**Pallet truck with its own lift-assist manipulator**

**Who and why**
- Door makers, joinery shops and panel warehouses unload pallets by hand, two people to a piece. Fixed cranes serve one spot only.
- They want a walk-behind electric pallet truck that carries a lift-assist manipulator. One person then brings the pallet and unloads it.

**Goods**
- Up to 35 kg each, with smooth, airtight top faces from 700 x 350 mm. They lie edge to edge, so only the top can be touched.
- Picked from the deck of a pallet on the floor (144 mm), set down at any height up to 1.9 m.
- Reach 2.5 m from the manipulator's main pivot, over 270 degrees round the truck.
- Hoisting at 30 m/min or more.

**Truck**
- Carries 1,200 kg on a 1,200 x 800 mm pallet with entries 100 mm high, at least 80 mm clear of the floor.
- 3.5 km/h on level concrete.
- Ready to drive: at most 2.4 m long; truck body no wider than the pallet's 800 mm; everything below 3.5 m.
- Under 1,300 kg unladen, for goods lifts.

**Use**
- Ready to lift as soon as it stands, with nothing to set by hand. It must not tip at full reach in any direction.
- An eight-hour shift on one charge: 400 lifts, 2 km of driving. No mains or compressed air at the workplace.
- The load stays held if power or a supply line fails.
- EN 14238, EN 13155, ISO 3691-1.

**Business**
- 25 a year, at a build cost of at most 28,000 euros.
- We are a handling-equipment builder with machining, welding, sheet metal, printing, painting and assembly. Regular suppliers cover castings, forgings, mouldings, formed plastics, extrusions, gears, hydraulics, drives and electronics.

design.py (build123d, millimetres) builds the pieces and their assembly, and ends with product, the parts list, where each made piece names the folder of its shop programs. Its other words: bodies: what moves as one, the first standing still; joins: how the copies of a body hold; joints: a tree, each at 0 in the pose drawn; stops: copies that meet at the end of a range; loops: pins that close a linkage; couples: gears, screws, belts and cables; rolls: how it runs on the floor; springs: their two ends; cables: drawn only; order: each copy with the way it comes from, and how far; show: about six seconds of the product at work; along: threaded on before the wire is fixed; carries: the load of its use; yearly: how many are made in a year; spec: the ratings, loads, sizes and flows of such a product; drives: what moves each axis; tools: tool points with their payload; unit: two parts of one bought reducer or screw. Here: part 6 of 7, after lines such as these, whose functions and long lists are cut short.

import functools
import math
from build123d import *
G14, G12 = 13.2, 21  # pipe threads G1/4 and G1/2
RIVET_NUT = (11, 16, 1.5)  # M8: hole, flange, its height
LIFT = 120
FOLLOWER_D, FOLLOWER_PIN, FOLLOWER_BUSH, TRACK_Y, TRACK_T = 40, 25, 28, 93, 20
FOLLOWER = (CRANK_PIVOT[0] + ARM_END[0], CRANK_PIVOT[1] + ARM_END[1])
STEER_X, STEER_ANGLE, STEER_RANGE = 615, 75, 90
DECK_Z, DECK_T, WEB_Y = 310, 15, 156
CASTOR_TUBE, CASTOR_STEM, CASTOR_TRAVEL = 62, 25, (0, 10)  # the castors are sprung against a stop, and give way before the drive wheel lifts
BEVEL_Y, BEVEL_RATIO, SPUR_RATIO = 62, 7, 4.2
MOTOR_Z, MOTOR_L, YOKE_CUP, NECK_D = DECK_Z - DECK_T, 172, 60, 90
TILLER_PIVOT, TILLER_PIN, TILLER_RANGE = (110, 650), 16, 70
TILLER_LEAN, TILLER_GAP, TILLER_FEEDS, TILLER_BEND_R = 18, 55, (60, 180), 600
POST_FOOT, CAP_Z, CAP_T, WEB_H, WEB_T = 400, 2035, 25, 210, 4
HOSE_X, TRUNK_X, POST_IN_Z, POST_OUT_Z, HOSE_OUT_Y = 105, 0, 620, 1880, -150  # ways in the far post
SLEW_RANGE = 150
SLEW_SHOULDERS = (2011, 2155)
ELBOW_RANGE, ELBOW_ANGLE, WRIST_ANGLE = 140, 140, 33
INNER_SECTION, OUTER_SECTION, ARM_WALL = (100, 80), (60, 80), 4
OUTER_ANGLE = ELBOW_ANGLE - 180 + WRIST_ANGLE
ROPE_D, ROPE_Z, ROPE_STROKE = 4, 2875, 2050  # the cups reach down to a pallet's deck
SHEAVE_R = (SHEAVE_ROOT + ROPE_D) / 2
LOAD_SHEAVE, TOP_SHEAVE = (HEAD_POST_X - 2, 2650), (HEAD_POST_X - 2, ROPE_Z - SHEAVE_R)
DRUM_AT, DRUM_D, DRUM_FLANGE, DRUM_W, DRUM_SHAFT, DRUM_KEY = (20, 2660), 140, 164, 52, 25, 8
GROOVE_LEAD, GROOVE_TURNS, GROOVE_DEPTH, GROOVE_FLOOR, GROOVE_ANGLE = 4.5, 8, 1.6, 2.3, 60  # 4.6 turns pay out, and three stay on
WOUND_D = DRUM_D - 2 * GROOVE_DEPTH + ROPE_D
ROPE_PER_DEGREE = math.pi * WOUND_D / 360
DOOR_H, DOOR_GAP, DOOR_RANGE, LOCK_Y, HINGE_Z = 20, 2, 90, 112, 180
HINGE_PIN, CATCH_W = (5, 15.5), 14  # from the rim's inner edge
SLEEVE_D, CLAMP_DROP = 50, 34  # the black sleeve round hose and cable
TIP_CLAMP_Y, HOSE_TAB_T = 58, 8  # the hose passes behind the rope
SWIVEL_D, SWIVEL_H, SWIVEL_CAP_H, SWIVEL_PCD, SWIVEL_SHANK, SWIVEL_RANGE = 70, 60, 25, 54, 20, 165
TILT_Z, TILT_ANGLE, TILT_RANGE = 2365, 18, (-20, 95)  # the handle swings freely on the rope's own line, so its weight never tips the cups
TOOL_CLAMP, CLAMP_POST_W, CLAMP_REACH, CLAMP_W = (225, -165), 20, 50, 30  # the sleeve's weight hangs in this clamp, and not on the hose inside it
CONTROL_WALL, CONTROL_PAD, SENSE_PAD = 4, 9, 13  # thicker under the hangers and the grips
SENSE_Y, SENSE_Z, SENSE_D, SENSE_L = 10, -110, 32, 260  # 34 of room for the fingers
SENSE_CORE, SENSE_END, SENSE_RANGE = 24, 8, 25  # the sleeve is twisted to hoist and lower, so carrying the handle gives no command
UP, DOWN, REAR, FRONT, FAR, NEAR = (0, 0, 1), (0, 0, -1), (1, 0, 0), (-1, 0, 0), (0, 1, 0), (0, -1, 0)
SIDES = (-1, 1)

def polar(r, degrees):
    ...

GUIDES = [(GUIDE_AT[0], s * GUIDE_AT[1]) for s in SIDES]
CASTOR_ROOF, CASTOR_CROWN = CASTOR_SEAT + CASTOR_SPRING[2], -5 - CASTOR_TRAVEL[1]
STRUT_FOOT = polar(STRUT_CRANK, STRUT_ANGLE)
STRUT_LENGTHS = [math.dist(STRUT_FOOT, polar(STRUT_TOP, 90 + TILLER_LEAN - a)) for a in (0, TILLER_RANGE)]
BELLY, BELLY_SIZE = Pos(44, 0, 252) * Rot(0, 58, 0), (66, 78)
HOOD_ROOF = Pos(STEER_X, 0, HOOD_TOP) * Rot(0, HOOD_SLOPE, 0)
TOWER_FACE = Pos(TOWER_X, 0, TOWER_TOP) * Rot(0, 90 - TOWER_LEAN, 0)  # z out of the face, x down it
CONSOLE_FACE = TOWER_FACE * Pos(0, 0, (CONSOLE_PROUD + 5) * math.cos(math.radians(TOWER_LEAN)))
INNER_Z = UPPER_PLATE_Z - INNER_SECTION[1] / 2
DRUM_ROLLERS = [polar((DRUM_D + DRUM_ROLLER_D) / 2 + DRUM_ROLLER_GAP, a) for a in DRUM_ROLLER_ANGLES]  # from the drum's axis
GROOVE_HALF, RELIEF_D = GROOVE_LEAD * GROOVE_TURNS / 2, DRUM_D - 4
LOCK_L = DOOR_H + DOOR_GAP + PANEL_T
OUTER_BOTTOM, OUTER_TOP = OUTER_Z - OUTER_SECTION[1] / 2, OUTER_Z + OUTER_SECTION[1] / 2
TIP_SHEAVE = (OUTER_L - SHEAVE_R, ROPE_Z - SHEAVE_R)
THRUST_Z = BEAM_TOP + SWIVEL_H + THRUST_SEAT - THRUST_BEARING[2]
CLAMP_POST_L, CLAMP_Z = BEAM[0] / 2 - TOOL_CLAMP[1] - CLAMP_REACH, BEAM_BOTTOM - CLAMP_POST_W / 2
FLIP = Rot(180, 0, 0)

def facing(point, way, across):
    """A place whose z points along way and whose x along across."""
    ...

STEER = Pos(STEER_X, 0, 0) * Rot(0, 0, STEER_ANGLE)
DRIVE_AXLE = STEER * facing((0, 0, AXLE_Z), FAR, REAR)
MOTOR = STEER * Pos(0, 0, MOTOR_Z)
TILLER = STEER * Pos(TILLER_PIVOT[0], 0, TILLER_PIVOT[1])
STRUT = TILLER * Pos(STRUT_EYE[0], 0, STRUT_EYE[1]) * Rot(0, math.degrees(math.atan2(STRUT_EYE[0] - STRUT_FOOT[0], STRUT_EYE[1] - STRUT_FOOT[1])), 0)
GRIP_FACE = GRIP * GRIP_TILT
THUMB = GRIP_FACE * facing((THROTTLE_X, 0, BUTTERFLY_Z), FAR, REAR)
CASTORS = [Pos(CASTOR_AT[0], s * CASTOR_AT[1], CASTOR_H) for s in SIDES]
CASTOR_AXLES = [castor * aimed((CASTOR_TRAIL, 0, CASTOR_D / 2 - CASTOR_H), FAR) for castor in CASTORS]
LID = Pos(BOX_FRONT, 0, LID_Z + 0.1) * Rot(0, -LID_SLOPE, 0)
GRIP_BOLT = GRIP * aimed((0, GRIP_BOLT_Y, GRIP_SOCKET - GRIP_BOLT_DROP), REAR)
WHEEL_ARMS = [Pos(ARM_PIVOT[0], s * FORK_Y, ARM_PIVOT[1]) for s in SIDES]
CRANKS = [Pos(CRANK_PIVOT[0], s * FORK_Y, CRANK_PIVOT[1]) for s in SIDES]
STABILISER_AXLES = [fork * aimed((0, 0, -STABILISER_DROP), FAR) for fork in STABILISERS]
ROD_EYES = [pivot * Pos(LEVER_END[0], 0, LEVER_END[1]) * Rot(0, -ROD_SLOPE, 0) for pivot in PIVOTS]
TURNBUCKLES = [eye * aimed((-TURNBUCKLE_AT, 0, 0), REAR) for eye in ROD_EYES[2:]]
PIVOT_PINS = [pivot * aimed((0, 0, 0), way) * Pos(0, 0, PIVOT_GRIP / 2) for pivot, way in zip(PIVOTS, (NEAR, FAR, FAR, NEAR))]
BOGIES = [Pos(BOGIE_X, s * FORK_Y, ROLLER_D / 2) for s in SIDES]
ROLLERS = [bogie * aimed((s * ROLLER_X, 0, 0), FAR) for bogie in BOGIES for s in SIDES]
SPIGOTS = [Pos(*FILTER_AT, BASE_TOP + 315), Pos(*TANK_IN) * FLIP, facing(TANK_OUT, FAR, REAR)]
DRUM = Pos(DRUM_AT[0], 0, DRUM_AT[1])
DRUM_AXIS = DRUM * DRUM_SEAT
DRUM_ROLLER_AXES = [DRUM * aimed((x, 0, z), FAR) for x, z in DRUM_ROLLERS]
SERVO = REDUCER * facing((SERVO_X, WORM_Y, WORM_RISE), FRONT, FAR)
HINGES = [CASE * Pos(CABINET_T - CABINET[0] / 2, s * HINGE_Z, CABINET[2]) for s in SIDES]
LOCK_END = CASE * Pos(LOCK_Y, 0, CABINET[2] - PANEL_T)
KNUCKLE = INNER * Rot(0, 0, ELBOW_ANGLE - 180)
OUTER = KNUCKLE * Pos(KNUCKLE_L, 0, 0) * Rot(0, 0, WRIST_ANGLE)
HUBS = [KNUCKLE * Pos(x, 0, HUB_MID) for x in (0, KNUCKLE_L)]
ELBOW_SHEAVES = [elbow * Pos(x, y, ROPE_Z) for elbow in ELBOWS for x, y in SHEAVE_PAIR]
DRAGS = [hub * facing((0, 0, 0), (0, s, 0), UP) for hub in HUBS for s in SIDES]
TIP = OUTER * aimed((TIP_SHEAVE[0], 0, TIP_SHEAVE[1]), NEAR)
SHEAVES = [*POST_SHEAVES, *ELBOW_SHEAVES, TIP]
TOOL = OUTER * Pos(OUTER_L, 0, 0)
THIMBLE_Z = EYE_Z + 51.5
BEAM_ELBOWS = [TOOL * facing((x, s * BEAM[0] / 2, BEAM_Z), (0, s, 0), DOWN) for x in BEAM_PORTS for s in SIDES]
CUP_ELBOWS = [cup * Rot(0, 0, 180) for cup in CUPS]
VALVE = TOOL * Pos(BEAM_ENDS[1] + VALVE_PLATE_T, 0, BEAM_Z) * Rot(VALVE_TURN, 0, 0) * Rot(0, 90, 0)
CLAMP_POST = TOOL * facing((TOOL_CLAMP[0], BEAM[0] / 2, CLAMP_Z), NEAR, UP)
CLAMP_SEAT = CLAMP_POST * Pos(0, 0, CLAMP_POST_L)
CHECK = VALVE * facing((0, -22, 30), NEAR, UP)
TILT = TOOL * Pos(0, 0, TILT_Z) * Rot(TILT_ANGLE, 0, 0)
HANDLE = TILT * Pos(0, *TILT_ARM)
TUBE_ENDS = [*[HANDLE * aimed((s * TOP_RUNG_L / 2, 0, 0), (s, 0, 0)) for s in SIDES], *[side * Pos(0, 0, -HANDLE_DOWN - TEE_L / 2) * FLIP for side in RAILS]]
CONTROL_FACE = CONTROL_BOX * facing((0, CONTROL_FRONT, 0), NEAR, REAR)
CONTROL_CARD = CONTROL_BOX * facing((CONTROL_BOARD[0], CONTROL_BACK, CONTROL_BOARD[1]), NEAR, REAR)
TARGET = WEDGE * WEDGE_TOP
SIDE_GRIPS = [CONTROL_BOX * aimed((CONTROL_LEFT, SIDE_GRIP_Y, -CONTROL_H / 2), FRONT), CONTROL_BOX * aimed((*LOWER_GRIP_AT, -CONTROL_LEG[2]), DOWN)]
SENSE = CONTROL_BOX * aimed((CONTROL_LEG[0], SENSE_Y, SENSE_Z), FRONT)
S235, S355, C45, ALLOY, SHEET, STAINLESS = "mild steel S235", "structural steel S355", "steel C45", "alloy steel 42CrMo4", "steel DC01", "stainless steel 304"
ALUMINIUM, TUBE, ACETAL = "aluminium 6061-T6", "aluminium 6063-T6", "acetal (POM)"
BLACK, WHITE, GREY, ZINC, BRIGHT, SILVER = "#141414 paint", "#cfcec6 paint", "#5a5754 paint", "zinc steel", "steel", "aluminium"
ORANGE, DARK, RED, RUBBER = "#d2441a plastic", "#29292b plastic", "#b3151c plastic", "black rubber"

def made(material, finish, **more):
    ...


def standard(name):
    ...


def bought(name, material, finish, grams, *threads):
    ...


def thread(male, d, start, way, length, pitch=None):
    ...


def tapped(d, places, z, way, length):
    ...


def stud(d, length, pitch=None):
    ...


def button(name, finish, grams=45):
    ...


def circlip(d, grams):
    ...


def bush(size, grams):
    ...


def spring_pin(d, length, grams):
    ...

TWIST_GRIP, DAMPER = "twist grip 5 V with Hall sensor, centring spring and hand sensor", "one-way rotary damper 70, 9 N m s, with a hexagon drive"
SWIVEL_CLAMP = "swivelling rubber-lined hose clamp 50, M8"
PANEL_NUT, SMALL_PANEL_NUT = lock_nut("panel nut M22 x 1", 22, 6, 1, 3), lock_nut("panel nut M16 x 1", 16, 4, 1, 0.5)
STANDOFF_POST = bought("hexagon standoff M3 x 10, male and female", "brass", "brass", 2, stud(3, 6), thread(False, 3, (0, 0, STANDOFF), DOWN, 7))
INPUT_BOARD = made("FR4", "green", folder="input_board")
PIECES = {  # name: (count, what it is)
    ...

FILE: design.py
    "Tip cover screw": (4, standard("ISO7380 M5x8")),
    "Tip lid": (1, made(SHEET, WHITE)),
    "Tip lid screw": (4, standard("ISO7380 M3x8")),
    "Tip pad": (1, made(ACETAL, "white plastic")),
    "Tip pad screw": (2, standard("TAPPING 4.2x13")),
    "Rope guide": (1, made(ACETAL, "white plastic")),
    "Rope guide screw": (4, standard("ISO7380 M5x25")),
    "Hose rest": (1, made(S235, WHITE)),
    "Hose tab": (1, made(S235, WHITE)),
    "Rivet nut": (3, bought("blind rivet nut M8, flat head, sheet 3-5.5, steel", "steel", ZINC, 7.3, thread(False, 8, (0, 0, -11), DOWN, 8))),
    "Hose clamp": (5, bought("rubber-lined hose clamp 50, M8", "steel", BLACK, 80, stud(8, 20))),

    "Thimble": (1, bought("thimble and ferrule for 4 mm rope", "steel", ZINC, 35)),
    "Rope eye": (1, bought("DIN 580 eye bolt M12", "steel", ZINC, 180, stud(12, 20))),
    "Eye lock screw": (1, standard("ISO4026 M4x6")),
    "Swivel spindle": (1, made(STAINLESS, "stainless steel")),
    "Shaft washer": (1, bought("thrust ball bearing 51104", "steel", BRIGHT, 22)),
    "Housing washer": (1, bought("thrust ball bearing 51104", "steel", BRIGHT, 18)),
    "Swivel dowel": (1, spring_pin(5, 36, 3.5)),
    "Beam": (1, made(TUBE, SILVER)),
    "Beam end": (1, made(ALUMINIUM, SILVER)),
    "Valve plate": (1, made(ALUMINIUM, SILVER)),
    "Cup bar": (3, made(ALUMINIUM, SILVER)),
    "Cup": (6, bought("suction cup 100 with G1/4 spigot", "silicone", "#b9b2ac rubber", 90, thread(True, G14, (0, 0, 0), UP, 9, 1.337))),
    "Push-in elbow": (12, bought("push-in elbow G1/4 for 8 mm tube", "brass", "nickel", 25, stud(G14, 7, 1.337))),
    "Vacuum valve": (1, bought("3/2 vacuum valve G1/2, 24 V 8 W, open without power, with vacuum switch", "aluminium", "#55565a paint", 420, stud(G12, 10, 1.814),
                               thread(False, G12, (0, -22, 30), FAR, 12, 1.814))),
    "Check valve": (1, bought("vacuum check valve G1/2 with a barb for 13 mm hose", "aluminium", SILVER, 60, stud(G12, 10, 1.814))),
    "Tool hose clip": (1, bought("worm drive hose clip DIN 3017, 12-22 x 9", "stainless steel", "stainless steel", 11)),
    "Vacuum gauge": (1, bought("vacuum gauge G1/4 with a low-vacuum sounder, on its own cell", "PA6", DARK, 130, stud(G14, 7, 1.337))),
    "Clamp post": (1, made(ALUMINIUM, SILVER)),
    "Clamp stud": (1, bought(SWIVEL_CLAMP, "steel", ZINC, 28, stud(8, 20))),
    "Tool hose clamp": (1, bought(SWIVEL_CLAMP, "steel", BLACK, 110)),
    "Swivel base": (1, made(ALUMINIUM, SILVER)),
    "Swivel cap": (1, made(ALUMINIUM, SILVER)),
    "Swivel bush": (1, bush("20 x 23 x 20", 15)),
    "Swivel screw": (4, standard("ISO4762 M6x30")),
    "Swivel stop": (1, spring_pin(5, 32, 3)),
    "Tilt cheek": (2, made(ALUMINIUM, SILVER)),
    "Tilt bush": (2, bush("16 x 18 x 12", 5)),
    "Tilt stop": (1, bought("dowel pin ISO 8735 10 x 32, tapped M6", "steel", BRIGHT, 18, *tapped(6, [(0, 0)], 0, DOWN, 10))),
    "Tilt buffer": (1, bought("rubber sleeve 20 x 9.6 x 10, 90 Shore A", "rubber NBR", RUBBER, 3)),
    "Damper case": (1, bought(DAMPER, "aluminium", DARK, 130)),
    "Damper ear screw": (1, standard("ISO4762 M6x12")),

    "Tilt axle": (2, made(STAINLESS, "stainless steel")),
    "Tilt circlip": (2, circlip(16, 1)),
    "Tilt arm": (2, made(ALUMINIUM, SILVER)),
    "Top rung": (1, made(TUBE, SILVER)),
    "Tilt disc": (1, made(ALUMINIUM, "#2a2a2a paint")),
    "Tilt disc screw": (2, standard("ISO7380 M6x12")),
    "Damper rotor": (1, bought(DAMPER, "steel", BRIGHT, 140)),
    "Damper screw": (1, standard("ISO4762 M6x30")),
    "Tee": (8, bought("tee clamp connector for 30 mm tube, with two M5 screws", "aluminium", "#8f9092 paint", 110)),
    "Short rail": (2, made(TUBE, SILVER)),
    "Long rail": (2, made(TUBE, SILVER)),
    "Rail elbow": (2, made(TUBE, SILVER)),
    "Rail screw": (4, standard("TAPPING 4.2x9.5")),
    "Tee screw": (2, standard("TAPPING 4.2x9.5")),
    "Rung": (2, made(TUBE, SILVER)),
    "Bottom rung": (1, made(TUBE, SILVER)),
    "Tube cap": (4, bought("ribbed end cap for 30 x 2 tube", "LDPE", "black plastic", 3)),
    "Hanger screw": (2, standard("ISO4762 M6x70")),
    "Hanger washer": (2, bought("large washer ISO 7093 M6", "steel", ZINC, 2.8)),
    "Hanger nut": (2, standard("ISO7040 M6")),
    "Control box": (1, made("PA12", "#9b9b9b plastic")),
    "Control back": (1, made(ALUMINIUM, SILVER)),
    "Box buffer": (1, bought("push-in rubber buffer 20 x 20", "rubber NR", RUBBER, 7)),
    "Dock wedge": (1, made("PA12", "#9b9b9b plastic")),
    "Wedge screw": (2, standard("TAPPING 4.2x16")),
    "Dock target": (1, bought("coded target with a rocking pole plate, for a magnetic safety switch", "steel", "nickel", 80)),
    "Target screw": (2, standard("TAPPING 4.2x16")),
    "Control screw": (6, standard("TAPPING 3.5x16")),
    "Handle standoff": (2, STANDOFF_POST),
    "Handle board": (1, INPUT_BOARD),
    "Handle board screw": (2, standard("ISO4762 M3x6")),
    "Stop label": (1, bought("emergency stop collar 52", "PC", "#c9b21e plastic", 2)),
    "Stop button": (1, button("emergency stop button 24 V 6 A, two break contacts", RED, 70)),
    "Release guard": (1, bought("guard collar 36 for a 22 push button", "PA6", "black plastic", 6)),
    "Release button": (1, button("push button 24 V 2 A, red", RED)),
    "Enable button": (1, button("push button 24 V 2 A, blue", "#24506b plastic")),
    "Selector": (2, button("selector switch 24 V 2 A, two positions", "black plastic")),  # slow or fast, and suction on
    "Button nut": (5, PANEL_NUT),
    "Sensing grip": (1, bought(TWIST_GRIP, "aluminium", DARK, 290, stud(16, SENSE_PAD + 10))),
    "Twist sleeve": (1, bought(TWIST_GRIP, "PA6", "black plastic", 90)),
    "Grip nut": (1, standard("ISO4035 M16")),
    "Cable grommet": (1, bought("strain relief grommet for a 14 hole and 7 mm cable", "rubber CR", RUBBER, 2)),
    "Side grip": (2, bought("cylindrical handle 28 x 90, M8", "PA6", "black plastic", 65, stud(8, 20))),
    "Side grip nut": (2, standard("ISO7040 M8")),
}


def every(*names):
    """The copies of the pieces named; a copy's own name stands for itself."""
    return [copy for name in names for copy in ([f"{name}-{k + 1}" for k in range(PIECES[name][0])] if name in PIECES else [name])]


def some(name, *numbers):
    return [f"{name}-{k}" for k in numbers]


def point(place, *at):
    return [round(v, 3) for v in (place * Pos(*at)).position]


def way(place, *along):
    return [round(v, 6) for v in (place * Pos(*along)).position - place.position]


HERE = Location()
HANDS = {"near": 1, "far": 2}

# ---------------------------------------------------------------- bodies
BODIES = {
    "chassis": [],
    "steering": every("Drive gearbox", "Traction stator", "Traction brake", "Motor screw", "Steering yoke", "Yoke screw", "Steering head", "Steering screw", "Tiller lug", "Tiller bush", "Strut dowel",
                      "Tiller sensor", "Sensor screw", "Tiller plug", "Tiller plug nut"),
    "drive wheel": every("Drive hub", "Drive wheel", "Wheel screw"),
    "bevel shaft": every("Bevel shaft"),
    "traction rotor": every("Traction rotor", "Drive pinion"),
    "tiller": every("Tiller cheek", "Tiller arm", "Tiller pin", "Tiller circlip", "Strut pin", "Strut circlip", "Tiller head", "Tiller head screw", "Tiller head nut", "Tiller cover", "Tiller cover screw",
                    "Tiller board", "Tiller board screw", "Reversing button", "Reversing nut", "Lift button", "Lift button nut", "Horn button", "Horn button nut", "Throttle body", "Clip screw"),
    "throttle": every("Throttle shaft", "Butterfly"),
    "strut": every("Strut body"),
    "strut rod": every("Strut rod"),
    "frame": every("Ram rod", "Ram head screw", "Fork", "Fork nose", "Fork tip", "Fork rib", "Bridge", "Foot plate", "Side plate", "Front wall", "Rear wall", "Box floor", "Battery stop", "Lid tab", "Lid tab screw",
                   "Guide lug", "Guide bush", "Ram bracket", "Ram gusset", "Stabiliser shim", "Stabiliser fork", "Stabiliser bolt", "Battery", "Battery lid", "Lid mat", "Plug bar", "Bar grommet", "Battery plug", "Branch fuse", "Plug screw", "Pivot pin", "Pivot circlip",
                   "Column base", "Column screw", "Column foot", "Foot front", "Near post", "Far post", "Column cap", "Cross web", "Housing rail", "Outer cladding", "Inner cladding", "Housing cover",
                   "Housing screw", "Vacuum pump", "Vacuum filter", "Vacuum tank", "Hose clip", "Tank screw", "Pump screw", "Converter", "Converter screw", "Lifting eye",
                   "Dock cladding", "Dock switch", "Dock screw", "Post grommet", "Slew sensor", "Slew sensor nut",
                   "Pedestal", "Pedestal flange", "Pedestal screw", "Brake disc", "Disc screw", "Slew seal", "Slew stop", "Slew buffer", "Slew cup"),
    "head": every("Slew cone", "Spindle", "Slew nut", "Head foot", "Head screw", "Slew flag", "Head gusset", "Head post", "Post plug", "Post keeper", "Pad sleeve", "Brake pad", "Slew knob", "Inner arm", "Inner arm end", "Knee plate", "Chain",
                  "Inner upper plate", "Inner lower plate", "Near winch plate", "Far winch plate", "Cabinet bracket", "Winch bolt", "Reducer case", "Reducer screw", "Servo stator", "Servo brake",
                  "Servo encoder", "Servo screw", "Limit switch", "Limit switch screw", "Outboard housing", "Outboard bolt", "Post spacer", "Load pin", "Top sheave bolt", "Post nut",
                  "Load pin nut", "Pin keeper", "Pin keeper screw", "Drum roller pin", "Cabinet", "Load plate", "Load plate screw", "Hinge leaf", "Door catch", "Mounting panel", "Panel spacer", "Cabinet screw", "Servo drive",
                  "Safety relay", "Terminal strip", "Panel screw", "Board standoff", "IO board", "Board screw", "Cabinet gland", "Cabinet gland nut")
    + some("Sheave inner ring", 1, 2) + some("Hose clamp", 1, 2) + some("Rivet nut", 1, 2),
    "door": every("Cabinet door", "Hinge eye", "Door buffer", "Door lock", "Lock nut"),
    "lock": every("Lock insert", "Lock cam", "Cam screw"),
    "drum": every("Drum", "Drum key", "Drum screw", "Rope screw", "Reducer output", "Outboard insert", "Insert screw", "Limit switch shaft"),
    "servo rotor": every("Servo rotor", "Reducer worm"),
    "knuckle": every("Elbow hub", "Knuckle plate", "Knuckle web", "Drag shoe", "Drag springs", "Drag screw", "Drag seal", "Elbow cup", "Elbow seal"),
    "outer arm": every("Outer arm", "Outer upper plate", "Outer lower plate", "Tip cheek", "Tip spacer", "Tip bolt", "Tip nut", "Tip cover", "Tip cover screw", "Rope guide", "Rope guide screw",
                       "Outer arm end", "Arm plug", "Tip keeper", "Tip lid", "Tip lid screw", "Tip pad", "Tip pad screw", "Hose rest", "Hose tab", "Sheave inner ring-7", "Rivet nut-3") + some("Hose clamp", 3, 4, 5),
    "hook": every("Thimble", "Rope eye", "Eye lock screw", "Swivel spindle", "Shaft washer", "Swivel dowel"),
    "tool": every("Housing washer", "Beam", "Beam end", "Valve plate", "Cup bar", "Cup", "Push-in elbow", "Vacuum valve", "Check valve", "Tool hose clip", "Clamp post", "Clamp stud", "Swivel base", "Swivel cap", "Swivel screw", "Swivel stop",
                  "Swivel bush", "Vacuum gauge", "Tilt cheek", "Tilt bush", "Tilt stop", "Tilt buffer", "Damper case", "Damper ear screw"),
    "handle": every("Tilt axle", "Tilt circlip", "Tilt arm", "Top rung", "Tilt disc", "Tilt disc screw", "Tee",
                    "Short rail", "Long rail", "Rail elbow", "Rail screw", "Tee screw", "Rung", "Bottom rung", "Tube cap", "Hanger screw", "Hanger washer", "Hanger nut", "Control box",
                    "Control back", "Box buffer", "Control screw", "Handle standoff", "Handle board", "Handle board screw", "Stop label", "Stop button", "Release guard", "Release button", "Enable button",
                    "Selector", "Button nut", "Sensing grip", "Grip nut", "Cable grommet", "Side grip", "Side grip nut", "Dock wedge", "Wedge screw", "Dock target", "Target screw", "Damper rotor", "Damper screw"),
    "twist sleeve": every("Twist sleeve"),
    "hose swivel": every("Tool hose clamp"),
    **{f"sheave {k}": some("Sheave", k) + some("Sheave outer ring", k) for k in range(1, len(SHEAVES) + 1)},
    **{f"roller {k}": some("Roller", k) for k in range(1, len(ROLLERS) + 1)},
    **{f"drum roller {k}": some("Drum roller", k) for k in range(1, len(DRUM_ROLLERS) + 1)},
}


def share(name, k, of):
    """The k-th of so many equal shares of a piece's copies."""
    copies = every(name)
    return copies[(k - 1) * len(copies) // of:k * len(copies) // of]


def shares(k, of, *names):
    return [copy for name in names for copy in share(name, k, of)]


for k, arm in enumerate(("head", "outer arm"), 1):
    BODIES[arm] += shares(k, 2, "Elbow cheek", "Elbow cone", "Elbow ring", "Elbow sleeve", "Elbow pin", "Elbow key", "Elbow nut", "Elbow stop", "Elbow buffer", "Sheave tray", "Sheave spacer", "Sheave cover", "Sheave bolt")
    BODIES[arm] += some("Sheave inner ring", 2 * k + 1, 2 * k + 2)

for hand, k in HANDS.items():
    BODIES[f"{hand} castor plunger"] = some("Castor plunger", k)
    BODIES[f"{hand} castor"], BODIES[f"{hand} castor wheel"] = some("Castor fork", k), some("Castor wheel", k)
    BODIES[f"{hand} stabiliser"] = some("Stabiliser roller", k)
    BODIES[f"{hand} wheel arm"] = shares(k, 4, "Pivot bush", "Rod bush") + shares(k, 2, "Wheel arm", "Arm tie", "Bogie pin", "Bogie circlip")
    BODIES[f"{hand} crank"] = shares(k + 2, 4, "Pivot bush", "Rod bush") + shares(k, 2, "Pivot tube", "Lever", "Crank arm", "Follower pin", "Follower roller", "Follower bush", "Follower circlip")
    BODIES[f"{hand} rod"] = (shares(k, 2, "Pull rod", "Rod tail", "Right-hand stud", "Left-hand stud", "Turnbuckle", "Right-hand nut", "Left-hand nut")
                             + [copy for n in (k, k + 2) for copy in shares(n, 4, "Rod eye", "Rod pin", "Rod lock")])
    BODIES[f"{hand} bogie"] = shares(k, 2, "Bogie plate", "Bogie screw", "Roller axle", "Roller bearings")


# ---------------------------------------------------------------- joins
def join(how, first, second):
    """Pairs the copies of two pieces; the fewer are shared out evenly."""
    a, b = (every(n) if isinstance(n, str) else n for n in (first, second))
    count = max(len(a), len(b))
    return [[a[k * len(a) // count], b[k * len(b) // count], how] for k in range(count)]


WELDS = [
    ("Deck", "Bulkhead"), ("Chassis web", "Bulkhead"), ("Chassis web", "Deck"), ("Castor shelf", "Bulkhead"), ("Castor shelf", "Chassis web"), ("Skirt", "Castor shelf"), ("Bumper strip", "Skirt"),  # the strip is stitched on
    ("Guide cheek", "Deck"), ("Guide cheek", "Bulkhead"), ("Guide stay", "Guide cheek"), ("Guide stay", "Bulkhead"), ("Steering stop", "Deck"), ("Slew stop", "Brake disc"),
    ("Track", "Bulkhead"), ("Tiller lug", "Steering head"), ("Tiller cheek", "Tiller arm"),
    ("Fork nose", "Fork"), ("Fork tip", "Fork"), ("Fork tip", "Fork nose"), ("Fork rib", "Fork"), ("Bridge", "Fork"), ("Foot plate", "Bridge"), ("Front wall", "Bridge"), ("Front wall", "Fork rib"),
    ("Box floor", "Fork rib"), ("Box floor", "Front wall"), ("Rear wall", "Box floor"), ("Rear wall", "Fork rib"), ("Side plate", "Front wall"), ("Side plate", "Rear wall"), ("Side plate", "Box floor"),
    ("Battery stop", "Box floor"), ("Guide lug", "Rear wall"), ("Ram bracket", "Rear wall"), ("Ram gusset", "Rear wall"), ("Ram gusset", "Ram bracket"),
    ("Wheel arm", "Arm tie"), ("Lever", "Pivot tube"), ("Crank arm", "Pivot tube"), ("Follower pin", "Crank arm"),
    ("Rod eye", every("Pull rod", "Rod tail")), ("Right-hand stud", "Pull rod"), ("Left-hand stud", "Rod tail"),
    ("Column foot", "Column base"), ("Foot front", "Column base"), ("Foot front", "Column foot"), ("Near post", "Column foot-1"), ("Far post", "Column foot-2"), ("Column cap", "Near post"),
    ("Column cap", "Far post"), ("Cross web", "Column cap"), ("Cross web", "Near post"), ("Cross web", "Far post"), ("Housing rail", ["Near post-1", "Far post-1"]), ("Plug bar", "Far post"),
    ("Pedestal flange", "Pedestal"), ("Hose tab", "Tip cheek-2"),
    ("Head post", "Head foot"), ("Head gusset", "Head foot"), ("Head gusset", "Head post"), ("Pad sleeve", "Head foot"), ("Inner arm", "Head post"), ("Knee plate", "Head post"), ("Knee plate", "Inner arm"),
    ("Elbow cheek", ["Inner arm-1", "Outer arm-1"]), ("Elbow cheek", ["Inner upper plate-1", "Outer upper plate-1"]), ("Elbow cheek", ["Inner lower plate-1", "Outer lower plate-1"]),
    ("Inner upper plate", "Inner arm"), ("Cabinet bracket", "Near winch plate"), ("Cabinet bracket", "Far winch plate"), ("Hinge leaf", "Cabinet"), ("Hinge eye", "Cabinet door"), ("Door catch", "Cabinet"),
    ("Inner arm end", "Inner arm"), ("Inner arm end", "Inner upper plate"), ("Inner arm end", "Inner lower plate"), ("Outer arm end", "Outer arm"), ("Outer arm end", "Outer upper plate"),
    ("Outer arm end", "Outer lower plate"), ("Elbow stop", ["Inner lower plate-1", "Outer lower plate-1"]), ("Hose rest", "Outer arm"), ("Clamp post", "Beam"),
    ("Knuckle plate", "Elbow hub-1"), ("Knuckle plate", "Elbow hub-2"), ("Knuckle web", "Knuckle plate-1"), ("Knuckle web", "Knuckle plate-2"), ("Tip cheek", "Outer arm"),
    ("Beam end", "Beam"), ("Valve plate", "Beam"), ("Cup bar", "Beam"), ("Swivel base", "Beam"), ("Tilt cheek", "Beam"), ("Tilt arm", "Top rung")]
PRESS_FITS = [
    ("Tiller bush", "Tiller lug"), ("Strut dowel", "Tiller lug"), ("Guide bush", "Guide lug"), (share("Pivot bush", 1, 2), "Wheel arm"), (share("Pivot bush", 2, 2), "Pivot tube"),
    ("Rod bush", every("Wheel arm", "Lever-1", "Crank arm", "Lever-2")), ("Rod lock", "Rod eye"), ("Rod lock", "Rod pin"),
    ("Butterfly", "Throttle shaft"), ("Servo rotor", "Reducer worm"),  # these shafts slide together on the keys and flats that they are sold with
    ("Traction rotor", "Drive pinion"),  # pressed on the bench: the shaft's other end stands on an anvil in the brake's bore, so the motor's bearings take none of the force
    ("Follower bush", "Follower roller"), ("Steering buffer", "Steering stop"), ("Slew buffer", "Slew stop"), ("Elbow buffer", "Elbow stop"), ("Elbow seal", "Elbow hub"), ("Drag seal", "Elbow hub"),
    ("Post keeper", "Head post"), ("Tip keeper", "Tip cheek"), ("Elbow key", "Elbow pin"), ("Swivel stop", "Swivel cap"), ("Post plug", "Head post"), ("Bar grommet", "Plug bar"), ("Arm plug", "Outer arm"),
    ("Slew cup", "Pedestal"), ("Slew cone", "Spindle"), ("Slew seal", "Brake disc"), ("Elbow cup", "Elbow hub"), ("Sheave outer ring", "Sheave"), ("Swivel dowel", "Swivel spindle"), ("Tilt bush", "Tilt cheek"), ("Tilt axle", "Tilt arm"),
    ("Post spacer", "Head post"), ("Drum roller pin", "Near winch plate"), ("Swivel bush", "Swivel cap"), ("Tilt stop", "Tilt cheek-2"), ("Tilt buffer", "Tilt stop"),
    ("Tube cap", ["Top rung-1", "Top rung-1", *every("Long rail")])]
TEE_CLAMPS = [(some("Tee", 1, 2), "Top rung"), (some("Tee", 1, 2), "Short rail"), (some("Tee", 3, 5, 7, 4, 6, 8), "Long rail"), (every("Tee")[2:], every("Rung", "Bottom rung"))]
HOSE_CLIPS = [("Hose clip", ["Vacuum filter-1", "Vacuum tank-1", "Vacuum tank-1"]), ("Tool hose clip", "Check valve")]
JOINS = [pair for how, rows in (
    ("weld", WELDS), ("press", PRESS_FITS), ("clamp", TEE_CLAMPS + HOSE_CLIPS),
    ("snap", [(f"{kind} circlip", f"{kind} pin") for kind in ("Tiller", "Strut", "Follower", "Pivot", "Bogie")] + [("Tilt circlip", "Tilt axle"), ("Hood plug", "Hood"), ("Cable grommet", "Control box"), ("Post grommet", "Near post"), ("Box buffer", "Control back")]),
    ("crimp", [(some("Rivet nut", 1, 2), "Inner arm"), ("Rivet nut-3", "Outer arm")]),
    ("glue", [("Lid mat", "Battery lid"), ("Door buffer", "Cabinet door"), ("Dock cladding", "Near post"), ("Outer cladding", "Far post"), ("Inner cladding", ["Near post-1", "Far post-1"])]),
    ("rests", [("Battery", "Box floor"), ("Battery lid", "Side plate")]),
    ("linked", [("Chain", "Knee plate-1"), ("Thimble", "Rope eye")])) for row in rows for pair in join(how, *row)]


# ---------------------------------------------------------------- joints
def hinge(name, on, moves, place, axis=UP, **more):
    return {"name": name, "type": "hinge", "on": on, "moves": moves, "at": point(place, 0, 0, 0), "axis": way(place, *axis), **more}


def stop(joint, at, *between):
    return {"joint": joint, "at": at, "between": list(between)}


STEERING = [-STEER_RANGE - STEER_ANGLE, STEER_RANGE - STEER_ANGLE]
WRIST = [-ELBOW_RANGE - WRIST_ANGLE, ELBOW_RANGE - WRIST_ANGLE]
STRUT_STROKE = STRUT_LENGTHS[0] - STRUT_LENGTHS[1]
UNFOLDED = {"elbow": ELBOW_ANGLE}
SHEAVE_OWNERS = ["head"] * 4 + ["outer arm"] * 3

JOINTS = [
    hinge("steering", "chassis", "steering", STEER * Pos(0, 0, MOTOR_Z - 12.5), range=STEERING, holds_by="hand"),
    hinge("travel", "steering", "drive wheel", DRIVE_AXLE * Pos(0, 0, 50)),
    hinge("bevel shaft", "steering", "bevel shaft", STEER * Pos(0, BEVEL_Y, 220)),
    hinge("traction rotor", "steering", "traction rotor", MOTOR),
    hinge("tiller", "steering", "tiller", TILLER, FAR, range=[0, TILLER_RANGE], holds_by="hand"),
    hinge("throttle", "tiller", "throttle", THUMB, range=[-25, 25], holds_by="hand"),
    hinge("strut", "tiller", "strut", STRUT, FAR),
    {"name": "strut rod", "type": "slide", "on": "strut", "moves": "strut rod", "at": point(STRUT, 0, 0, -100), "axis": way(STRUT, *UP), "range": [0, STRUT_STROKE]},
    {"name": "lift", "type": "slide", "on": "chassis", "moves": "frame", "at": [*GUIDES[0], DECK_Z], "axis": list(UP), "range": [0, LIFT]},
    *[joint for hand, k in HANDS.items() for joint in (
        {"name": f"{hand} castor spring", "type": "slide", "on": "chassis", "moves": f"{hand} castor plunger", "at": point(CASTORS[k - 1], 0, 0, 10), "axis": list(UP), "range": list(CASTOR_TRAVEL)},
        hinge(f"{hand} castor", f"{hand} castor plunger", f"{hand} castor", CASTORS[k - 1] * Pos(0, 0, CASTOR_CROWN - 7)),
        hinge(f"{hand} castor wheel", f"{hand} castor", f"{hand} castor wheel", CASTOR_AXLES[k - 1]),
        hinge(f"{hand} stabiliser", "frame", f"{hand} stabiliser", STABILISER_AXLES[k - 1]),
        hinge(f"{hand} crank", "frame", f"{hand} crank", CRANKS[k - 1], FAR),
        hinge(f"{hand} rod", f"{hand} crank", f"{hand} rod", ROD_EYES[k + 1], FAR),
        hinge(f"{hand} wheel arm", "frame", f"{hand} wheel arm", WHEEL_ARMS[k - 1], FAR),
        hinge(f"{hand} bogie", f"{hand} wheel arm", f"{hand} bogie", BOGIES[k - 1], FAR, slack=True))],
    *[hinge(f"roller {k}", f"{'near' if k < 3 else 'far'} bogie", f"roller {k}", roller) for k, roller in enumerate(ROLLERS, 1)],
    hinge("slew", "frame", "head", Pos(0, 0, SLEW_SHOULDERS[1]), range=[-SLEW_RANGE, SLEW_RANGE], after=UNFOLDED, holds_by=["Brake pad-1", "Brake disc-1"]),
    hinge("elbow", "head", "knuckle", HUBS[0], DOWN, range=[0, ELBOW_ANGLE + ELBOW_RANGE], holds_by=["Drag shoe-1", "Elbow pin-1"]),
    hinge("wrist", "knuckle", "outer arm", HUBS[1], range=WRIST, after=UNFOLDED, holds_by=["Drag shoe-3", "Elbow pin-2"]),
    hinge("door", "head", "door", HINGES[0] * Pos(HINGE_PIN[0], 0, HINGE_PIN[1]), NEAR, range=[0, DOOR_RANGE], after={"lock": 90}, holds_by=["Lock cam-1", "Door catch-1"]),
    hinge("lock", "door", "lock", LOCK_END * Pos(0, 0, LOCK_L / 2), range=[0, 90], holds_by=["Door lock-1", "Lock insert-1"]),
    hinge("drum", "head", "drum", DRUM, FAR, range=[0, ROPE_STROKE / ROPE_PER_DEGREE], after={**UNFOLDED, "tilt": TILT_RANGE[1]}),
    hinge("servo rotor", "head", "servo rotor", SERVO),
    *[hinge(f"drum roller {k}", "head", f"drum roller {k}", axis) for k, axis in enumerate(DRUM_ROLLER_AXES, 1)],
    *[hinge(f"sheave {k}", owner, f"sheave {k}", sheave) for k, (owner, sheave) in enumerate(zip(SHEAVE_OWNERS, SHEAVES), 1)],
    {"name": "rope", "type": "cord", "on": "outer arm", "moves": "hook", "at": point(TOOL, 0, 0, OUTER_BOTTOM), "axis": list(DOWN), "range": [0, ROPE_STROKE]},
    hinge("swivel", "hook", "tool", TOOL * Pos(0, 0, THRUST_Z), range=[-SWIVEL_RANGE, SWIVEL_RANGE], after=UNFOLDED, holds_by="hand"),  # past its stops the rope twists
    hinge("tilt", "tool", "handle", TILT, FRONT, range=list(TILT_RANGE), after=UNFOLDED, holds_by="hand"),
    hinge("twist grip", "handle", "twist sleeve", SENSE * Pos(0, 0, SENSE_L / 2), range=[-SENSE_RANGE, SENSE_RANGE], holds_by="hand"),
    hinge("hose swivel", "tool", "hose swivel", CLAMP_SEAT * Pos(0, 0, 10), slack=True),  # the sleeve turns it as the rope pays out
]
STOPS = [
    *[stop("steering", at, "Traction stator-1", f"Steering buffer-{k}") for k, at in enumerate(STEERING, 1)],
    *[stop("tiller", at, "Strut pin-2", "Tiller lug-1") for at in (0, TILLER_RANGE)],
    stop("lift", 0, "Guide lug-1", "Deck-1"), stop("lift", LIFT, "Ram rod-1", "Ram barrel-1"),
    *[stop("slew", s * SLEW_RANGE, "Pad sleeve-1", f"Slew buffer-{k}") for k, s in enumerate(SIDES, 1)],
    *[stop("elbow", at, "Knuckle plate-1", "Elbow buffer-1") for at in (0, ELBOW_ANGLE + ELBOW_RANGE)],
    *[stop("wrist", at, "Knuckle plate-1", "Elbow buffer-2") for at in WRIST],
    stop("door", 0, "Door buffer-1", "Door catch-1"), stop("door", DOOR_RANGE, "Cabinet door-1", "Hinge leaf-1"),
    *[stop("swivel", s * SWIVEL_RANGE, "Swivel dowel-1", "Swivel stop-1") for s in SIDES],
    *[stop("tilt", at, "Tilt disc-1", "Tilt buffer-1") for at in TILT_RANGE],
    *[stop(f"{hand} castor spring", at, f"Castor plunger-{k}", f"Castor plate-{k}") for hand, k in HANDS.items() for at in CASTOR_TRAVEL],
]
LOOPS = [
    {"between": ["strut rod", "steering"], "at": point(TILLER, STRUT_FOOT[0], 0, STRUT_FOOT[1]), "axis": way(TILLER, *FAR)},
    *[loop for (hand, k), s in zip(HANDS.items(), SIDES) for loop in (
        {"between": ["chassis", f"{hand} crank"], "type": "slot", "at": [FOLLOWER[0], s * TRACK_Y, FOLLOWER[1]], "axis": list(FAR), "along": list(REAR)},
        {"between": [f"{hand} rod", f"{hand} wheel arm"], "at": point(ROD_EYES[k - 1], 0, 0, 0), "axis": list(FAR)})],
]


# ---------------------------------------------------------------- order of assembly
def put(side, travel, *names):
    """One step; side is a direction, or a place whose z is the direction."""
    return [{"put": every(*names), "from": way(side, *UP) if isinstance(side, Location) else list(side), "travel": travel}]


def steer_in(moves, *names):
    """One step that takes several straight moves, given from the place outward."""
    return [{"put": every(*names), "path": [list(move) for move in moves]}]


def each(sides, travel, name):
    """A step for each share of a piece's copies, each from its own side."""
    copies = every(name) if isinstance(name, str) else name
    size = len(copies) // len(sides)
    return [step for k, side in enumerate(sides) for step in put(side, travel, *copies[k * size:(k + 1) * size])]


def first(*names):
    return [{"put": every(*names)}]


def group(name, side, travel, steps):
    return [{"group": name, "steps": steps}, *put(side, travel, "@" + name)]


def rolled(k):
    """A sheave with its bearing."""
    return first(f"Sheave-{k}") + put(SHEAVES[k - 1] * FLIP, 20, f"Sheave outer ring-{k}", f"Sheave inner ring-{k}")


BOTH = [NEAR, FAR]
TILLER_SIDES = [way(TILLER, *NEAR), way(TILLER, *FAR)]
OUTER_SIDES = [way(OUTER, *NEAR), way(OUTER, *FAR)]
TOOL_ENDS = [way(TOOL, *FRONT), way(TOOL, *REAR)]
GRIP_FRONT, CONTROL_REAR = way(GRIP_FACE, *FRONT), way(HANDLE, *FAR)

CHASSIS_STEPS = (
    first("Bulkhead") + put(REAR, 50, "Deck") + put(REAR, 300, "Chassis web") + put(REAR, 300, "Castor shelf") + put(REAR, 250, "Skirt") + put(REAR, 20, "Bumper strip") + put(FRONT, 50, "Track")
    + put(UP, 30, "Guide cheek", "Steering stop") + put(REAR, 80, "Guide stay")
    + [step for k in HANDS.values() for step in put(DOWN, 150, *shares(k, 2, "Castor plate", "Castor plunger", "Castor spring", "Castor fork", "Castor wheel"))] + put(DOWN, 150, "Castor screw")
    + put(UP, 50, "Ram barrel", "Ram rod") + put(DOWN, 50, "Ram foot screw")
    + group("drive unit", DOWN, 320, first("Drive gearbox", "Slewing ring", "Drive hub", "Bevel shaft") + put(TILLER_SIDES[0], 150, "Drive wheel") + put(TILLER_SIDES[0], 60, "Wheel screw"))
    + put(UP, 60, "Ring screw") + put(UP, 30, "Steering buffer")
    + group("traction motor", UP, 90, first("Traction stator", "Traction rotor", "Traction brake") + put(DOWN, 40, "Drive pinion")) + put(UP, 200, "Motor screw") + put(UP, 60, "Steering yoke")
    + put(UP, 100, "Yoke screw") + put(UP, 50, "Power pack", "Traction controller", "Contactor", "Horn", "Fork sensor") + put(UP, 40, "Pack screw", "Controller screw", "Fork sensor screw"))


def linkage_steps(k):
    """One fork's wheel arm, crank, rod and bogie go in from below."""
    out, back = BOTH[k - 1], BOTH[2 - k]
    rod = (first(f"Pull rod-{k}") + put(FRONT, 30, f"Rod eye-{k}") + put(TURNBUCKLES[k - 1], 50, f"Right-hand stud-{k}") + put(TURNBUCKLES[k - 1], 60, f"Right-hand nut-{k}")
           + put(TURNBUCKLES[k - 1], 50, f"Turnbuckle-{k}")
           + group(f"rod tail {k}", TURNBUCKLES[k - 1], 50, first(f"Rod tail-{k}") + put(REAR, 30, f"Rod eye-{k + 2}") + put(TURNBUCKLES[k - 1] * FLIP, 50, f"Left-hand stud-{k}")
                   + put(TURNBUCKLES[k - 1] * FLIP, 60, f"Left-hand nut-{k}")))
    bushes = lambda n: each(BOTH, 30, share("Pivot bush", n, 4)) + each(BOTH, 30, share("Rod bush", n, 4))
    bogie = first(f"Bogie plate-{2 * k - 1}") + put(FAR, 30, *share("Roller axle", k, 2))
    for n in (2 * k - 1, 2 * k):
        bogie += put(FAR, 90, f"Roller-{n}", f"Roller bearings-{n}")
    bogie += put(FAR, 30, f"Bogie plate-{2 * k}") + each(BOTH, 40, share("Bogie screw", k, 2))
    return group(f"linkage {k}", DOWN, 250, (
        rod + group(f"wheel arm {k}", UP, 100, first(f"Arm tie-{k}") + each(BOTH, 40, share("Wheel arm", k, 2)) + bushes(k))
        + group(f"crank {k}", UP, 100, first(f"Pivot tube-{k}") + put(out, 40, f"Lever-{k}") + put(back, 40, f"Crank arm-{k}") + put(back, 40, f"Follower pin-{k}") + bushes(k + 2)
                + group(f"follower {k}", back, 40, first(f"Follower roller-{k}") + put(back, 30, f"Follower bush-{k}")) + put(back, 20, f"Follower circlip-{k}"))
        + put(out, 130, *some("Rod pin", k, k + 2)) + put(ROD_EYES[k - 1] * FLIP, 40, *some("Rod lock", k, k + 2))
        + group(f"bogie {k}", DOWN, 100, bogie) + put(out, 150, f"Bogie pin-{k}") + put(back, 20, f"Bogie circlip-{k}")))


FRAME_STEPS = group("fork frame", FRONT, 400, (
    first("Bridge") + put(DOWN, 80, "Fork") + put(FRONT, 100, "Fork tip") + put(FRONT, 100, "Fork nose") + put(REAR, 1500, "Fork rib") + put(UP, 150, "Front wall") + put(UP, 50, "Box floor")
    + put(REAR, 50, "Rear wall") + each(BOTH, 30, "Side plate") + each(BOTH, 30, "Foot plate") + put(UP, 30, "Battery stop") + put(UP, 60, "Lid tab") + each(BOTH, 30, "Lid tab screw")
    + put(REAR, 50, "Guide lug") + put(UP, 30, "Guide bush") + put(REAR, 50, "Ram bracket") + put(REAR, 80, "Ram gusset")
    + put(DOWN, 30, "Stabiliser shim") + put(DOWN, 30, "Stabiliser fork", "Stabiliser roller") + put(DOWN, 40, "Stabiliser bolt")
    + linkage_steps(1) + linkage_steps(2) + each(PIVOT_PINS, 160, "Pivot pin") + each([pin * FLIP for pin in PIVOT_PINS], 8, "Pivot circlip"))) + put(UP, 320, "Guide bar") + put(DOWN, 60, "Guide screw") + put(UP, 60, "Ram head screw")

COVER_STEPS = (
    group("hood", UP, 700, first("Hood") + put(HOOD_ROOF, 20, "Hood plug")
          + group("console", TOWER_FACE, 120, first("Console") + put(UP, 60, "Disconnect button") + put(DOWN, 50, "Disconnect nut")
                  + put(CONSOLE_FACE, 50, "Key switch", "Battery gauge") + put(CONSOLE_FACE * FLIP, 50, "Console nut")) + put(TOWER_FACE * FLIP, 30, "Console screw"))
    + put(REAR, 60, "Hood screw")
    + [{"group": "steering head", "steps": first("Steering head") + put(UP, 60, "Tiller lug") + each(TILLER_SIDES, 20, "Tiller bush") + put(UP, 80, "Tiller plug") + put(DOWN, 50, "Tiller plug nut")
        + each([DOWN, UP], 30, "Tiller sensor") + put(TILLER_SIDES[0], 30, "Sensor screw") + put(UP, 30, "Strut body", "Strut rod") + put(TILLER_SIDES[0], 80, "Strut dowel")}]
    + steer_in([(0, 0, 5.5), (250, 0, 0)], "@steering head") + put(UP, 50, "Steering screw")
    + group("tiller", TILLER * Rot(0, -TILLER_LEAN, 0), 240, first("Tiller arm") + each(TILLER_SIDES, 20, "Tiller cheek") + put(way(TILLER, *FRONT), 20, "Clip screw"))
    + put(TILLER_SIDES[0], 100, "Tiller pin", "Strut pin") + put(TILLER_SIDES[1], 20, "Tiller circlip", "Strut circlip")
    + group("tiller head", UP, 60, first("Tiller head") + put(GRIP_FACE * BELLY, 40, "Reversing button") + steer_in([way(GRIP_FACE * BELLY, 0, 0, -30), way(GRIP_FACE, -70, 0, 0)], "Reversing nut")
            + put(GRIP_FRONT, 80, "Tiller board") + put(GRIP_FRONT, 80, "Tiller board screw") + put(TILLER_SIDES[0], 130, "Throttle body", "Throttle shaft")
            + each(TILLER_SIDES, 30, "Butterfly") + group("control face", GRIP_FRONT, 50, first("Tiller cover") + put(GRIP_FRONT, 50, "Lift button", "Horn button")
                                                          + put(way(GRIP_FACE, *REAR), 40, "Lift button nut", "Horn button nut"))
            + put(GRIP_FRONT, 50, "Tiller cover screw"))
    + put(GRIP_BOLT, 90, "Tiller head screw") + put(GRIP_BOLT * FLIP, 20, "Tiller head nut")
    + put(UP, 700, "Battery") + group("lid", LID, 60, first("Battery lid") + put(LID, 20, "Lid mat")))

OVER_THE_FOOT = [(0, 0, 350), (-400, 0, 0)]
COLUMN_STEPS = (
    group("column", UP, 200, first("Column base") + each(BOTH, 50, "Column foot") + put(FRONT, 50, "Foot front") + put(UP, 30, "Near post", "Far post") + put(UP, 250, "Cross web")
          + put(UP, 30, "Column cap") + put(FRONT, 50, "Housing rail") + put(REAR, 30, "Plug bar") + each(BOTH, 20, every("Dock cladding", "Outer cladding")) + each([FAR, NEAR], 20, "Inner cladding"))
    + steer_in([(0, 100, 0), (-400, 0, 0)], "Post grommet") + steer_in(OVER_THE_FOOT, "Column screw") + steer_in(OVER_THE_FOOT, "Vacuum pump", "Converter") + steer_in(OVER_THE_FOOT, "Pump screw", "Converter screw", "Vacuum filter")
    + steer_in([(0, 40, 0), (-400, 0, 0)], "Vacuum tank") + steer_in([(0, 300, 0), (-400, 0, 0)], "Tank screw") + each(SPIGOTS, 25, "Hose clip")
    + put(LID, 20, "Battery plug", "Branch fuse") + put(LID, 30, "Plug screw")
    + put(way(LID, *REAR), 15, "Bar grommet") + put(UP, 600, "Housing cover") + put(FRONT, 30, "Housing screw") + put(UP, 70, "Lifting eye") + put(NEAR, 20, "Dock switch") + put(NEAR, 30, "Dock screw")
    + group("slew unit", UP, 100, first("Pedestal") + put(DOWN, 100, "Pedestal flange") + put(DOWN, 80, "Slew cup-1", "Slew cone-1") + put(UP, 80, "Slew cup-2", "Slew cone-2")
            + group("disc", UP, 30, first("Brake disc") + put(UP, 30, "Slew stop") + put(UP, 50, "Slew sensor") + each([DOWN, UP], 30, "Slew sensor nut"))
            + put(UP, 30, "Disc screw", "Slew seal", "Slew buffer") + put(UP, 260, "Spindle") + put(DOWN, 40, "Slew nut"))
    + put(UP, 200, "Pedestal screw"))

WINCH_STEPS = group("winch", REAR, 100, (
    first("Cabinet bracket") + put(FRONT, 50, "Near winch plate", "Far winch plate") + put(UP, 200, "Drum")
    + group("reducer", FAR, 200, first("Reducer case", "Reducer output", "Reducer worm") + put(UP, 20, "Drum key")) + put(FAR, 130, "Reducer screw")
    + each([UP, DOWN], 60, "Drum roller") + put(NEAR, 130, "Drum roller pin")
    + put(UP, 20, "Drum screw") + put(NEAR, 10, "Rope screw") + put(NEAR, 60, "Outboard housing", "Outboard insert") + put(NEAR, 40, "Outboard bolt") + put(UP, 8, "Insert screw")
    + put(FAR, 20, "Limit switch", "Limit switch shaft") + put(FAR, 30, "Limit switch screw"))) + each(BOTH, 30, "Winch bolt") + put(UP, 50, "Servo stator", "Servo rotor", "Servo brake", "Servo encoder") + put(UP, 30, "Servo screw")

CABINET_STEPS = (
    group("cabinet", REAR, 50, first("Cabinet") + put(REAR, 60, "Door catch") + put(DOWN, 30, "Cabinet gland") + put(UP, 20, "Cabinet gland nut")
          + put(NEAR, 20, "Load plate") + put(NEAR, 20, "Load plate screw"))
    + put(REAR, 260, "Panel spacer")
    + group("panel", REAR, 260, first("Mounting panel") + put(REAR, 30, "Servo drive", "Safety relay", "Terminal strip", "Board standoff") + put(REAR, 30, "IO board") + put(REAR, 30, "Panel screw", "Board screw"))
    + put(REAR, 260, "Cabinet screw") + put(REAR, 60, "Hinge leaf-1", "Hinge eye-1") + put(REAR, 60, "Hinge leaf-2", "Hinge eye-2")
    + [{"group": "door", "steps": first("Cabinet door") + put(FRONT, 30, "Door buffer") + put(REAR, 40, "Door lock", "Lock insert") + put(FRONT, 40, "Lock nut") + put(FRONT, 20, "Lock cam") + put(FRONT, 20, "Cam screw")}]
    + steer_in([(0, -12, 0), (60, 0, 0)], "@door"))


def elbow_steps(k):
    """The pin goes down through an arm's plates and a hub; the sheaves follow."""
    steps = put(DOWN, 40, f"Elbow sleeve-{k}") + put(UP, 180, f"Elbow pin-{k}") + put(UP, 30, f"Elbow key-{k}") + put(DOWN, 30, f"Elbow nut-{k}")
    steps += put(UP, 30, f"Sheave tray-{k}") + put(UP, 30, *some("Sheave spacer", 4 * k - 3, 4 * k - 1))
    for n in (2 * k + 1, 2 * k + 2):
        steps += group(f"sheave {n}", UP, 30, rolled(n))
    return steps + put(UP, 30, *some("Sheave spacer", 4 * k - 2, 4 * k)) + put(UP, 30, f"Sheave cover-{k}") + put(UP, 70, *share("Sheave bolt", k, 2))


def post_sheave(k):
    """One hand holds the sheave in the post, and the other presses the bushes in from outside."""
    return group(f"sheave {k}", UP, 300, rolled(k)) + each([FAR, NEAR], 50, share("Post spacer", k, 2))


JIB_STEPS = (
    put(UP, 30, "Brake pad")
    + group("head", UP, 40, first("Head foot") + put(UP, 30, "Head post") + each(BOTH, 30, "Head gusset") + put(DOWN, 30, "Pad sleeve", "Slew flag") + put(FRONT, 30, "Inner arm") + each(BOTH, 30, "Knee plate")
            + put(FRONT, 30, "Inner arm end") + each(BOTH, 30, share("Elbow cheek", 1, 2)) + put(UP, 30, "Inner upper plate") + put(DOWN, 30, "Inner lower plate") + put(UP, 30, "Elbow stop-1")
            + put(UP, 30, "Elbow buffer-1") + put(FAR, 30, *some("Rivet nut", 1, 2)))
    + put(UP, 60, "Head screw", "Slew knob") + post_sheave(1) + put(FAR, 140, "Load pin") + put(FAR, 30, "Pin keeper") + put(FAR, 30, "Pin keeper screw")
    + post_sheave(2) + put(FAR, 140, "Top sheave bolt") + put(NEAR, 30, "Post nut", "Load pin nut")
    + put(NEAR, 110, "Post keeper") + put(UP, 20, "Post plug")
    + WINCH_STEPS + CABINET_STEPS + put(FAR, 30, *some("Hose clamp", 1, 2)) + [{"put": ["Chain-1"], "in_place": "threaded"}]
    + group("knuckle", NEAR, 150, first("Elbow hub-1") + put(way(KNUCKLE, *REAR), 60, "Knuckle plate") + each([way(KNUCKLE, *NEAR), way(KNUCKLE, *FAR)], 40, "Knuckle web")
            + put(way(KNUCKLE, *REAR), 60, "Elbow hub-2") + each([DOWN, UP] * 2, 60, "Drag seal")
            + [step for k, side in enumerate((DOWN, UP) * 2, 1) for step in put(side, 50, f"Elbow cup-{k}", f"Elbow cone-{k}")]
            + each([DOWN, UP] * 2, 20, "Elbow seal") + put(UP, 30, "Elbow ring"))
    + elbow_steps(1)
    + group("outer arm", way(OUTER, *REAR), 120, first("Outer arm") + put(way(OUTER, *FRONT), 30, "Outer arm end") + put(UP, 20, "Hose rest")
            + each(OUTER_SIDES, 30, share("Elbow cheek", 2, 2)) + put(UP, 30, "Outer upper plate") + put(DOWN, 30, "Outer lower plate")
            + put(UP, 30, "Elbow stop-2") + each(OUTER_SIDES, 30, "Tip cheek") + put(OUTER_SIDES[1], 20, "Hose tab") + put(UP, 30, "Elbow buffer-2")
            + put(way(OUTER, *REAR), 150, "Arm plug") + put(DOWN, 30, "Rivet nut-3") + put(DOWN, 40, "Rope guide") + each(OUTER_SIDES, 40, "Rope guide screw")
            + group("sheave 7", UP, 130, rolled(7) + each(OUTER_SIDES[::-1], 20, "Tip spacer")) + put(TIP, 110, "Tip bolt") + put(TIP * FLIP, 30, "Tip nut") + put(TIP, 80, "Tip keeper")
            + put(way(OUTER, *REAR), 60, "Tip cover") + each(OUTER_SIDES, 20, "Tip cover screw") + put(UP, 20, "Tip lid") + put(UP, 20, "Tip lid screw")
            + put(way(OUTER, *REAR), 20, "Tip pad") + put(way(OUTER, *REAR), 20, "Tip pad screw") + put(DOWN, 30, *some("Hose clamp", 3, 4, 5)))
    + elbow_steps(2)
    + [step for name in ("Drag shoe", "Drag springs", "Drag screw") for k, drag in enumerate(DRAGS, 1) for step in steer_in([way(drag, 0, 0, 80), (0, 0, -300)], f"{name}-{k}")])


def rail_steps(k):
    """One side of the handle, with the tees that take the rungs."""
    return (first(f"Rail elbow-{k}") + put(CONTROL_REAR, 60, f"Short rail-{k}") + put(HANDLE * FLIP, 60, f"Long rail-{k}") + put(TOOL_ENDS[1], 20, *share("Rail screw", k, 2))
            + put(CONTROL_REAR, 60, f"Tee-{k}") + put(HANDLE, 20, f"Tee screw-{k}")
            + [step for n in (2, 4, 6) for step in put(HANDLE * FLIP, 1000, f"Tee-{k + n}")])


def from_behind(move, name):
    """A nut goes in at the control box's open back."""
    return steer_in([way(HANDLE, *move), way(HANDLE, 0, 100, 0)], name)


TOOL_STEPS = group("tool", way(TOOL, *NEAR), 500, (
    first("Beam") + each(TOOL_ENDS, 20, every("Beam end", "Valve plate")) + put(DOWN, 20, "Cup bar", "Clamp post") + put(UP, 20, "Swivel base") + put(UP, 100, "Tilt cheek") + put(DOWN, 30, "Cup")
    + each(CUP_ELBOWS + BEAM_ELBOWS, 12, "Push-in elbow") + put(VALVE, 30, "Vacuum valve") + put(CHECK, 20, "Check valve") + put(CHECK, 30, "Tool hose clip")
    + put(UP, 20, "Vacuum gauge") + put(CLAMP_POST, 30, "Clamp stud", "Tool hose clamp")
    + each(TOOL_ENDS, 30, "Tilt bush")
    + put(UP, 40, "Swivel spindle") + put(UP, 90, "Shaft washer", "Housing washer") + group("swivel cap", UP, 70, first("Swivel cap") + put(UP, 30, "Swivel bush")) + put(UP, 40, "Swivel screw", "Swivel stop")
    + put(UP, 40, "Rope eye") + put(way(TOOL, *NEAR), 40, "Swivel dowel", "Eye lock screw") + [{"put": ["Thimble-1"], "in_place": "opened"}]
    + group("yoke", way(TOOL, *NEAR), 80, first("Top rung") + each(TOOL_ENDS, 130, "Tilt arm")) + each(TOOL_ENDS, 40, "Tilt axle") + each(TOOL_ENDS[::-1], 5, "Tilt circlip")
    + put(TOOL_ENDS[1], 40, "Tilt stop") + put(TOOL_ENDS[1], 30, "Tilt disc") + put(TOOL_ENDS[1], 30, "Tilt disc screw", "Tilt buffer")
    + put(TOOL_ENDS[1], 30, "Damper case", "Damper rotor") + put(TOOL_ENDS[1], 40, "Damper screw", "Damper ear screw")
    + group("left rail", TOOL_ENDS[0], 60, rail_steps(1) + put(TOOL_ENDS[1], 60, "Rung", "Bottom rung")) + group("right rail", TOOL_ENDS[1], 60, rail_steps(2))
    + each(TUBE_ENDS, 20, "Tube cap")
    + group("control box", HANDLE * FLIP, 30, first("Control box") + each(SIDE_GRIPS, 30, "Side grip") + from_behind((12, 0, 0), "Side grip nut-1") + from_behind((0, 0, 12), "Side grip nut-2")
            + put(CONTROL_FACE, 20, "Stop label", "Release guard") + put(CONTROL_FACE, 70, "Stop button", "Release button", "Enable button", "Selector") + put(CONTROL_REAR, 100, "Button nut")
            + put(SENSE, 40, "Sensing grip", "Twist sleeve") + from_behind((12, 0, 0), "Grip nut") + put(HANDLE, 10, "Cable grommet"))
    + put(HANDLE, 80, "Hanger screw") + from_behind((0, 0, -12), "Hanger washer") + from_behind((0, 0, -12), "Hanger nut")
    + group("control back", CONTROL_REAR, 40, first("Control back") + put(CONTROL_REAR, 20, "Box buffer", "Dock wedge") + put(CONTROL_CARD, 30, "Wedge screw")
            + put(TARGET, 20, "Dock target") + put(TARGET, 30, "Target screw") + put(CONTROL_CARD, 20, "Handle standoff") + put(CONTROL_CARD, 20, "Handle board") + put(CONTROL_CARD, 20, "Handle board screw"))
    + put(CONTROL_REAR, 30, "Control screw")))


# ---------------------------------------------------------------- rope, hoses and cables
def on(body, place, *spots):
    """Corners of a cable's way, given in a place, on a body."""
    return [(body, (place * Pos(*spot)).position) for spot in spots]


def route(d, finish, way_points, radii=()):
    """A cable along corners, each rounded to its radius, or to a little over three diameters."""
    spots = [p for _, p in way_points]
    legs = [(b - a).normalized() for a, b in zip(spots, spots[1:])]
    through = [(*way_points[0], legs[0])]
    for (body, p), before, after, r in zip(way_points[1:], legs, legs[1:], [*radii, *[None] * len(spots)]):
        r = r or 3.2 * d
        half = math.radians(before.get_angle(after)) / 2
        if half < 0.005:
            through += [(body, p, after)]
        else:
            through += [(body, p - before * r * math.tan(half), before), (body, p + (after - before).normalized() * r * (1 / math.cos(half) - 1), (before + after).normalized()),
                        (body, p + after * r * math.tan(half), after)]
    return laid(d, finish, through + [(*way_points[-1], legs[-1])])


def laid(d, finish, through):
    return {"d": d, "finish": finish, "through": [[body, [round(v, 2) for v in p], [round(v, 4) for v in heading]] for body, p, heading in through]}


def wrap(body, plane, r, start, end):
    """The rope round a sheave, from angle to angle in its plane."""
    count, turn = math.ceil(abs(end - start) / 40), math.copysign(90, end - start)
    angles = [start + (end - start) * k / count for k in range(count + 1)]
    return [(body, (plane * Pos(*polar(r, a), 0)).position, Vector(way(plane, *polar(1, a + turn), 0))) for a in angles]


def upright(at, place=HERE):
    return place * facing((at[0], 0, at[1]), NEAR, REAR)


def last_turn(end):
    """The rope in the drum's groove, up to this angle from the groove's start."""
    return [("head", (DRUM_AXIS * Pos(*polar(DRUM_R, a), GROOVE_LEAD * a / 360 - GROOVE_HALF)).position, Vector(way(DRUM_AXIS, *polar(1, a + 90), GROOVE_LEAD / math.pi / WOUND_D)))
            for a in [end - 30 * k for k in range(12, -1, -1)]]


ROPE_R, DRUM_R = SHEAVE_R + 0.1, WOUND_D / 2 + 0.1
ROPE_RISE = -90 - math.degrees(math.asin((DRUM_R - ROPE_R - DRUM_AT[1] + LOAD_SHEAVE[1]) / math.dist(DRUM_AT, LOAD_SHEAVE)))
ROPE_CROSS = math.degrees(math.asin(2 * ROPE_R / (TOP_SHEAVE[1] - LOAD_SHEAVE[1])))

ROPE_SPAN = (ELBOW_SHEAVES[3].position - ELBOW_SHEAVES[0].position).get_signed_angle(Vector(REAR), Vector(DOWN)) + 270
ROPE = laid(ROPE_D, "steel", [  # of its turns on the drum only the last is drawn
    *last_turn(360 * (GROOVE_TURNS - 1) + 90 - ROPE_RISE), *wrap("head", upright(LOAD_SHEAVE), ROPE_R, ROPE_RISE, -180 - ROPE_CROSS), *wrap("head", upright(TOP_SHEAVE), ROPE_R, -ROPE_CROSS, 90),
    *wrap("head", ELBOW_SHEAVES[0], ROPE_R, 90, ROPE_SPAN), *wrap("outer arm", ELBOW_SHEAVES[3], ROPE_R, ROPE_SPAN - OUTER_ANGLE, 270), *wrap("outer arm", upright(TIP_SHEAVE, OUTER), ROPE_R, 90, 0),
    *[(body, (TOOL * Pos(0, 0, z)).position, DOWN) for body, z in (("outer arm", OUTER_BOTTOM), ("hook", THIMBLE_Z + 54))]])

SLEEVE_START, SLEEVE_RISER, SLEEVE_Z, SLEEVE_R = (HOSE_X + 30, HOSE_OUT_Y + 84, CAP_Z + 75), (-385, 110), OUTER_BOTTOM - CLAMP_DROP, 155
ALONG_INNER = INNER_SECTION[0] / 2 + CLAMP_DROP
SLEEVE_END = (*TOOL_CLAMP, CLAMP_Z + CLAMP_W / 2 + 5)  # the loop is 2860 long from the arm's last clamp; at the rope's full stroke it needs 2760, with the tool's clamp turned level
SLEEVE_WAY = [
    *on("head", HERE, (SLEEVE_RISER[0], ALONG_INNER, INNER_Z), (-985, ALONG_INNER, INNER_Z), (-1085, 75, 2340)),
    *on("outer arm", OUTER, (45, -85, 2340), (215, 0, SLEEVE_Z), (480, 0, SLEEVE_Z), (760, TIP_CLAMP_Y, SLEEVE_Z + RIVET_NUT[2]), (1075, TIP_CLAMP_Y, SLEEVE_Z + RIVET_NUT[2])),
    *on("outer arm", TOOL, (890, -265, 1950)), *on("hose swivel", TOOL, (885, -275, 1560), (*TOOL_CLAMP, 1560), SLEEVE_END)]
SLEEVE_BENDS = [SLEEVE_R] * 5 + [380, 380, 380, 340, 230, 330]
SLEEVE = route(SLEEVE_D, RUBBER, on("frame", HERE, SLEEVE_START, (320, 430, CAP_Z + 5), (-215, 410, CAP_Z + 20)) + on("head", HERE, (*SLEEVE_RISER, 2330)) + SLEEVE_WAY, [SLEEVE_R] * 3 + SLEEVE_BENDS)
